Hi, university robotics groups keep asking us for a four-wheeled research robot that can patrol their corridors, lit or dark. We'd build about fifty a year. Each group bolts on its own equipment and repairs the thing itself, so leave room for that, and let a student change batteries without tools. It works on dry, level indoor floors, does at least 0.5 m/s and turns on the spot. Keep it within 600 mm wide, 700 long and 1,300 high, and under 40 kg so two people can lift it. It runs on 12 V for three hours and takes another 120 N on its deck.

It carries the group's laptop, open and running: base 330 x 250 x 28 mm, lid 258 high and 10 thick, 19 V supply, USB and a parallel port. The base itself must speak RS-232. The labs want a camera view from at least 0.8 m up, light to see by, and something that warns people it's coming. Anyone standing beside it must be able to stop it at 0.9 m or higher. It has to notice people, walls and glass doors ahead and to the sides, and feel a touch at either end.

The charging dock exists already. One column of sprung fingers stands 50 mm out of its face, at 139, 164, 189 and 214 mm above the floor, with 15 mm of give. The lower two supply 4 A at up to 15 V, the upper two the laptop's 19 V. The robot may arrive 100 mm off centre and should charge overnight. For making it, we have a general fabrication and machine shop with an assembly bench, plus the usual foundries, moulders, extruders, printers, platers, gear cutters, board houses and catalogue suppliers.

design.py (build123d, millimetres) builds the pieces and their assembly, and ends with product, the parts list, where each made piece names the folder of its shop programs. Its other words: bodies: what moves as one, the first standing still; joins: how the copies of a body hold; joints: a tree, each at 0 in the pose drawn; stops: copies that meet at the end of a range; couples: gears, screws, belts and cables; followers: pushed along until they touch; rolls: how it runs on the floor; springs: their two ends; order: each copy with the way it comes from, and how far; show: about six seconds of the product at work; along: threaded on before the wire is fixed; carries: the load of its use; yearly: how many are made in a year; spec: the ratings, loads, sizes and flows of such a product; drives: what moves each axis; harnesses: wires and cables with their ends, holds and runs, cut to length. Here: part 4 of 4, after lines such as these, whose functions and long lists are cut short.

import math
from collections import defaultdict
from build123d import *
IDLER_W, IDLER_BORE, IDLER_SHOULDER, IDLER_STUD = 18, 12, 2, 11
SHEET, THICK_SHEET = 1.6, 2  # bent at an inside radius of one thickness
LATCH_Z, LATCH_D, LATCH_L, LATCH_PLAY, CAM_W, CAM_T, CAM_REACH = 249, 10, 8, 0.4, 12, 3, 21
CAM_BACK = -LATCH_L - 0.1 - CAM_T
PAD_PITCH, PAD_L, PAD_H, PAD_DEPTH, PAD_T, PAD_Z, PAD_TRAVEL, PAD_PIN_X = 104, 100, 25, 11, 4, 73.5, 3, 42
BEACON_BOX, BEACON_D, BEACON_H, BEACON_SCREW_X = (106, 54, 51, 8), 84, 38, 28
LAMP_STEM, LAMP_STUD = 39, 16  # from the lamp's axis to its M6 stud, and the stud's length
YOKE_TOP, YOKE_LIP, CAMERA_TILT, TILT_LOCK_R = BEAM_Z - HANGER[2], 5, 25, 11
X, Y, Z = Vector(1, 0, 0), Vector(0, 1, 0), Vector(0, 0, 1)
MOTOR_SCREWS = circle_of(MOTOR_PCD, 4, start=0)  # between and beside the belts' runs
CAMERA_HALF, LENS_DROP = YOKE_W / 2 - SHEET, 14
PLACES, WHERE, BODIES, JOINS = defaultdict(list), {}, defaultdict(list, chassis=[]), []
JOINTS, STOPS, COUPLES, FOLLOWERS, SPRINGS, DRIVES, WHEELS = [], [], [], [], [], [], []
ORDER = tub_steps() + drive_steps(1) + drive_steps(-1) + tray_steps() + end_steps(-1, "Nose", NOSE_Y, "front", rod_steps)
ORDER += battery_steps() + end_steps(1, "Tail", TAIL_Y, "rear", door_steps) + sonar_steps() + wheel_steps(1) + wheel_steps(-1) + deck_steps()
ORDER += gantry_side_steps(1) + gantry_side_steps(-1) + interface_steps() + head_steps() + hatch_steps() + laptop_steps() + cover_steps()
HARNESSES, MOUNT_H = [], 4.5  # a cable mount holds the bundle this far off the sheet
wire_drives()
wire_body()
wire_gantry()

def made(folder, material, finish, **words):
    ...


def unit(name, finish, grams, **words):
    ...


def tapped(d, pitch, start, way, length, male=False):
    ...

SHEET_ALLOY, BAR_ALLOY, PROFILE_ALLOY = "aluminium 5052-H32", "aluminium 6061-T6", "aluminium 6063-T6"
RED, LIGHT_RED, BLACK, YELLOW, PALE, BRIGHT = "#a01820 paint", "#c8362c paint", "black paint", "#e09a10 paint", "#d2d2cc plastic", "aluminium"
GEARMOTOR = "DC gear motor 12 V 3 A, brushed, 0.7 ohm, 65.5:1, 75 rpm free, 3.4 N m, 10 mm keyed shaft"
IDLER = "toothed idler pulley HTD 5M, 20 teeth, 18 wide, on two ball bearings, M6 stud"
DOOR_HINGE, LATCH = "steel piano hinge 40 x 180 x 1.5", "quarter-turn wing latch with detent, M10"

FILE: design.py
PLUNGER_SWITCH, STOP_STATION = "panel plunger microswitch 30 V 0.1 A, M8, trips at 0.6 of 4 mm", "emergency stop switch station, 22 mm latching mushroom, 1 NC 24 V 3 A"
HEADLAMP, WEBCAM, USB_HUB_NAME = "halogen spot lamp 12 V 10 W, M6 stem", "USB camera with microphone 5 V 1 W", "USB hub 5 V"
LAPTOP = "laptop computer 15 inch, 19 V 65 W"

product = {
    "name": "Four-wheeled skid-steer research robot",
    "yearly": 50,
    "pieces": {
        "Tub": made("tub", SHEET_ALLOY, RED),
        "Nose": made("nose", SHEET_ALLOY, RED),
        "Tail": made("tail", SHEET_ALLOY, RED),
        "Door": made("door", SHEET_ALLOY, RED),
        "Door pad": made("door_pad", "foam", "black rubber"),
        "Door buffer": made("door_buffer", "rubber EPDM", "black rubber"),
        "Door key": made("door_key", "acetal (POM)", "white plastic"),
        "Sonar ring": made("sonar_ring", SHEET_ALLOY, RED),
        "Sonar floor": made("sonar_floor", SHEET_ALLOY, RED),
        "Deck": made("deck", SHEET_ALLOY, BLACK),
        "Hatch": made("hatch", SHEET_ALLOY, BLACK),
        "Tray": made("tray", SHEET_ALLOY, BRIGHT),
        "Divider": made("divider", SHEET_ALLOY, BRIGHT),
        "Battery bridge": made("battery_bridge", "PA12", PALE),
        "Bulkhead": made("bulkhead", SHEET_ALLOY, BRIGHT),
        "Battery contact": made("battery_contact", "phosphor bronze", "tin"),
        "Motor board": made("motor_board", "FR4", "green plastic"),
        "Controller board": made("controller_board", "FR4", "green plastic"),
        "Battery board": made("battery_board", "FR4", "green plastic"),
        "Sonar board": made("sonar_board", "FR4", "green plastic"),
        "Panel board": made("panel_board", "FR4", "green plastic"),
        "Interface board": made("interface_board", "FR4", "green plastic"),
        "Lamp board": made("lamp_board", "FR4", "green plastic"),
        "Drive plate": made("drive_plate", BAR_ALLOY, BRIGHT),
        "Bearing bar": made("bearing_bar", BAR_ALLOY, RED),
        "Drive stay": made("drive_stay", BAR_ALLOY, BRIGHT),
        "Axle": made("axle", "steel C45", "blackened steel"),
        "Axle spacer": made("axle_spacer", BAR_ALLOY, BRIGHT),
        "Pulley cheek": made("pulley_cheek", SHEET_ALLOY, BRIGHT),
        "Link pulley": made("link_pulley", BAR_ALLOY, BRIGHT),
        "Axle pulley": made("axle_pulley", BAR_ALLOY, BRIGHT),
        "Motor pulley": made("motor_pulley", BAR_ALLOY, BRIGHT),
        "Hub": made("hub", BAR_ALLOY, BRIGHT),
        "Hub washer": made("hub_washer", SHEET_ALLOY, YELLOW),
        "Inner rim": made("inner_rim", SHEET_ALLOY, YELLOW),
        "Outer rim": made("outer_rim", SHEET_ALLOY, YELLOW),
        "Bumper carrier": made("bumper_carrier", SHEET_ALLOY, LIGHT_RED),
        "Rear carrier": made("rear_carrier", SHEET_ALLOY, LIGHT_RED),
        "Bumper sole": made("bumper_sole", SHEET_ALLOY, LIGHT_RED),
        "Bumper skid": made("bumper_skid", BAR_ALLOY, LIGHT_RED),
        "Bumper skirt": made("bumper_skirt", SHEET_ALLOY, LIGHT_RED),
        "Bumper arm": made("bumper_arm", BAR_ALLOY, LIGHT_RED),
        "Bumper channel": made("bumper_channel", SHEET_ALLOY, BLACK),
        "Bumper pad": made("bumper_pad", "rubber EPDM", "black rubber"),
        "Bumper spring": made("bumper_spring", "stainless steel 304", "stainless steel"),
        "Contact rod": made("contact_rod", "brass C360", "nickel"),
        "Contact post": made("contact_post", "acetal (POM)", "#ddd5cc plastic"),
        "Rod spacer": made("rod_spacer", "brass C360", "nickel"),
        "Rod bush": made("rod_bush", "acetal (POM)", "white plastic"),
        "Foot rail": made("foot_rail", PROFILE_ALLOY, BRIGHT),
        "Upright": made("upright", PROFILE_ALLOY, BRIGHT),
        "Head beam": made("head_beam", PROFILE_ALLOY, BRIGHT),
        "Angle bracket": made("angle_bracket", PROFILE_ALLOY, BRIGHT),
        "Corner bracket": made("corner_bracket", PROFILE_ALLOY, BRIGHT),
        "Tie plate": made("tie_plate", SHEET_ALLOY, BRIGHT),
        "Cross member": made("cross_member", SHEET_ALLOY, "#77727c paint"),
        "Laptop shelf": made("laptop_shelf", SHEET_ALLOY, BRIGHT),
        "Left clip": made("left_clip", "PA12", "#2436a8 plastic"),
        "Right clip": made("right_clip", "PA12", "#2436a8 plastic"),
        "Side duct": made("side_duct", "PVC", "white plastic"),
        "Side duct cap": made("side_duct_cap", "PVC", "white plastic", flexible=True),
        "Head duct": made("head_duct", "PVC", "white plastic"),
        "Head duct cap": made("head_duct_cap", "PVC", "white plastic", flexible=True),
        "Interface box": made("interface_box", "PA12", PALE),
        "Interface lid": made("interface_lid", "PA12", PALE),
        "Head box": made("head_box", "PA12", PALE),
        "Head box lid": made("head_box_lid", "PA12", PALE),
        "Beacon box": made("beacon_box", "PA12", PALE),
        "Beacon lid": made("beacon_lid", "PA12", PALE),
        "Box pillar": made("box_pillar", BAR_ALLOY, BRIGHT),
        "Camera hanger": made("camera_hanger", "acetal (POM)", "grey plastic"),
        "Camera yoke": made("camera_yoke", SHEET_ALLOY, BRIGHT),
        "Gearmotor": unit(GEARMOTOR, "zinc steel", 560, threads=[tapped(4, 0.7, p, -Z, 8) for p in MOTOR_SCREWS]),
        "Gearmotor shaft": unit(GEARMOTOR, "steel", 46),
        "Encoder": unit(GEARMOTOR, "black plastic", 15),
        "Short belt": unit("toothed belt HTD 235-5M-15", "black rubber", 14, material="rubber CR"),
        "Long belt": unit("toothed belt HTD 340-5M-15", "black rubber", 20, material="rubber CR"),
        "Link belt": unit("toothed belt HTD 720-5M-15", "black rubber", 42, material="rubber CR"),
        "Idler stud": unit(IDLER, "steel", 23, threads=[tapped(6, 1, (0, 0, IDLER_STUD), -Z, IDLER_STUD - 1, male=True)]),
        "Idler roller": unit(IDLER, "aluminium", 30),
        "Bearing outer ring": {"bought": "BEARING 6002"},
        "Bearing inner ring": {"bought": "BEARING 6002"},
        "Key": unit("parallel key DIN 6885 A 5 x 5 x 20", "steel", 4, material="steel C45"),
        "Pulley key": unit("parallel key DIN 6885 A 5 x 5 x 36", "steel", 7, material="steel C45"),
        "Motor key": unit("parallel key DIN 6885 A 3 x 3 x 20", "steel", 1.4, material="steel C45"),
        "Wave spring": unit("wave spring washer 15.3 x 20, 2 mm free, 40 N at 1 mm", "steel", 0.3),
        "Tyre": unit("pneumatic tyre 220 x 88 for a 4 inch rim, block tread, with tube", "black rubber", 620, material="rubber NR"),
        "Valve": unit("angled tyre valve TR87 with cap", "black rubber", 8, material="rubber EPDM"),
        "Battery": unit("sealed lead-acid battery 12 V 7.2 Ah, Faston 250", "dark grey plastic", 2400),
        "Pull tab": unit("self-adhesive polyester pull tab 25 x 95", "white plastic", 1),
        "Transducer": unit("electrostatic ultrasonic transducer 50 kHz, 43 mm, 200 V bias", "#70502a paint", 8),
        "Bumper switch": unit(PLUNGER_SWITCH, "black plastic", 6, threads=[tapped(8, 1, (0, 0, -THICK_SHEET), Z, 8, male=True)]),
        "Switch plunger": unit(PLUNGER_SWITCH, "black plastic", 1),
        "Hinge body leaf": unit(DOOR_HINGE, "zinc steel", 60),
        "Hinge door leaf": unit(DOOR_HINGE, "zinc steel", 48),

        "Latch body": unit(LATCH, "black paint", 6, threads=[tapped(10, 0.75, (0, 0, 0), -Z, LATCH_L, male=True)]),
        "Latch knob": unit(LATCH, "black paint", 7, threads=[tapped(3, 0.5, (0, 0, CAM_BACK), Z, 8)]),
        "Latch cam": unit("cranked cam 12 x 3 with ramps for a quarter-turn latch", "zinc steel", 8),
        "Main switch": {"bought": "SWITCH rocker"},
        "Charge socket": {"bought": "JACK 5.5x2.1"},
        "Tray grommet": unit("grommet 20 x 24 x 1.6", "black rubber", 2, material="rubber EPDM"),
        "Deck grommet": unit("grommet 20 x 24 x 3", "black rubber", 2, material="rubber EPDM"),
        "Slot edging": unit("grommet strip for 3 mm sheet, 180 long", "black rubber", 2, material="rubber EPDM"),
        "Cable gland": unit("cable gland M12 x 1.5 for 3 to 6.5 mm", "grey plastic", 4, threads=[tapped(12, 1.5, (0, 0, 0), -Z, 8, male=True)]),
        "Gland nut": unit("gland lock nut M12 x 1.5", "grey plastic", 1, threads=[tapped(12, 1.5, (0, 0, 0), Z, 5)]),
        "Laptop fastener": unit("self-adhesive hook-and-loop tape 25 x 180", "black plastic", 4),
        "Stop box": unit(STOP_STATION, PALE, 45, material="PC"),
        "Stop lid": unit(STOP_STATION, "#e2bc14 plastic", 65, material="PC"),
        "Stop button": unit(STOP_STATION, "#d8281e plastic", 20),
        "Beacon": unit("flashing beacon 12 V 2 W, amber", "#e07408 plastic", 100, threads=[tapped(4, 0.7, (s * BEACON_SCREW_X, 0, 0), Z, 9) for s in (1, -1)]),
        "Headlamp": unit(HEADLAMP, "black paint", 70, threads=[tapped(6, 1, (0, -LAMP_STEM, 0), -Y, LAMP_STUD, male=True)]),
        "Headlamp reflector": unit(HEADLAMP, "chrome", 25),
        "Headlamp glass": unit(HEADLAMP, "clear", 5, material="glass"),
        "Camera": unit(WEBCAM, "#c4c2c6 plastic", 70, threads=[tapped(3, 0.5, (s * CAMERA_HALF, 0, z), -s * X, 7) for s, z in ((1, 0), (-1, 0), (1, -TILT_LOCK_R))]),
        "Camera lens": unit(WEBCAM, "black plastic", 4),
        "Camera lamp": unit(WEBCAM, "#ff4a3c plastic", 1),
        "Laptop base": unit(LAPTOP, "#77777c plastic", 2100),
        "Laptop lid": unit(LAPTOP, "#b4b0b4 paint", 650),
        "Parallel plug": unit("D-sub 25 ribbon plug with hood", "white plastic", 25),
        "USB hub": unit(USB_HUB_NAME, "black plastic", 25),
        "USB hub lamp": unit(USB_HUB_NAME, "#50a8ff plastic", 1),
        "Infrared receiver": unit("infrared receiver 5 V for the dock link", PALE, 15),
        "Slot nut": unit("T-slot nut, slot 8, M6", "zinc steel", 9, threads=[tapped(6, 1, (0, 0, -1), -Z, 7)]),
        "Button screw M3x6": {"bought": "ISO7380 M3x6"},
        "Button screw M4x6": {"bought": "ISO7380 M4x6"},
        "Button screw M4x8": {"bought": "ISO7380 M4x8"},
        "Button screw M4x10": {"bought": "ISO7380 M4x10"},
        "Button screw M6x10": {"bought": "ISO7380 M6x10"},
        "Button screw M6x12": {"bought": "ISO7380 M6x12"},
        "Button screw M6x16": {"bought": "ISO7380 M6x16"},
        "Cap screw M4x10": {"bought": "ISO4762 M4x10"},
        "Cap screw M4x45": {"bought": "ISO4762 M4x45"},
        "Cap screw M6x45": {"bought": "ISO4762 M6x45"},
        "Cap screw M8x45": {"bought": "ISO4762 M8x45"},
        "Cap screw M5x65": {"bought": "ISO4762 M5x65"},
        "Tapping screw 2.9x9.5": {"bought": "TAPPING 2.9x9.5"},
        "Set screw M4x6": {"bought": "ISO4026 M4x6"},
        "Wave washer M3": {"bought": "DIN137 M3"},
        "Wave washer M4": {"bought": "DIN137 M4"},
        "Bond stud": {"bought": "STUD M4x10"},
        "Rim stud": {"bought": "STUD M5x15"},
        "Lock nut M5": {"bought": "ISO7040 M5"},
        "Contact rivet": {"bought": "RIVET 2.5x2.2"},
        "Pad washer": unit("mudguard washer 3.2 x 12 x 1", "zinc steel", 0.8),
        "Nut M4": {"bought": "ISO4032 M4"},
        "Large washer M6": unit("large washer ISO 7093 M6", "zinc steel", 3),
        "Nut M6": {"bought": "ISO4032 M6"},
        "Thin nut M8": {"bought": "ISO4035 M8x1"},
        "Thin nut M10": {"bought": "ISO4035 M10x0.75"},
        "Clinch nut M3": {"bought": "CLINCH M3"},
        "Clinch nut M4": {"bought": "CLINCH M4"},
        "Clinch nut M6": {"bought": "CLINCH M6"},
        "Standoff M3x10": {"bought": "STANDOFF M3x10"},
        "Standoff M3x16": {"bought": "STANDOFF M3x16"},
    },
    "bodies": BODIES,
    "joins": JOINS,
    "joints": JOINTS,
    "stops": STOPS,
    "couples": COUPLES,
    "followers": FOLLOWERS,
    "springs": SPRINGS,
    "drives": DRIVES,
    "rolls": {"along": [0, -1, 0], "wheels": WHEELS},
    "order": ORDER,
    "harnesses": HARNESSES,
    "show": [
        {"light": True, "seconds": 0.3},
        {"move": {"roll": 700}, "seconds": 1.8},
        {"move": {"roll": 780, "camera tilt": 20}, "seconds": 0.9},
        {"move": {"front pad 3": PAD_TRAVEL}, "seconds": 0.3},
        {"move": {"roll": 760, "front pad 3": 0}, "seconds": 0.4},
        {"move": {"roll": 0, "camera tilt": -15}, "seconds": 1.9},
        {"move": {"camera tilt": 0}, "seconds": 0.4},
    ],
    "carries": [{"on": ["Deck-1"], "newtons": 120}],
    "spec": {"grams": 31000, "size": [580, 622, 1141], "volts": 12, "run_hours": 3},
}
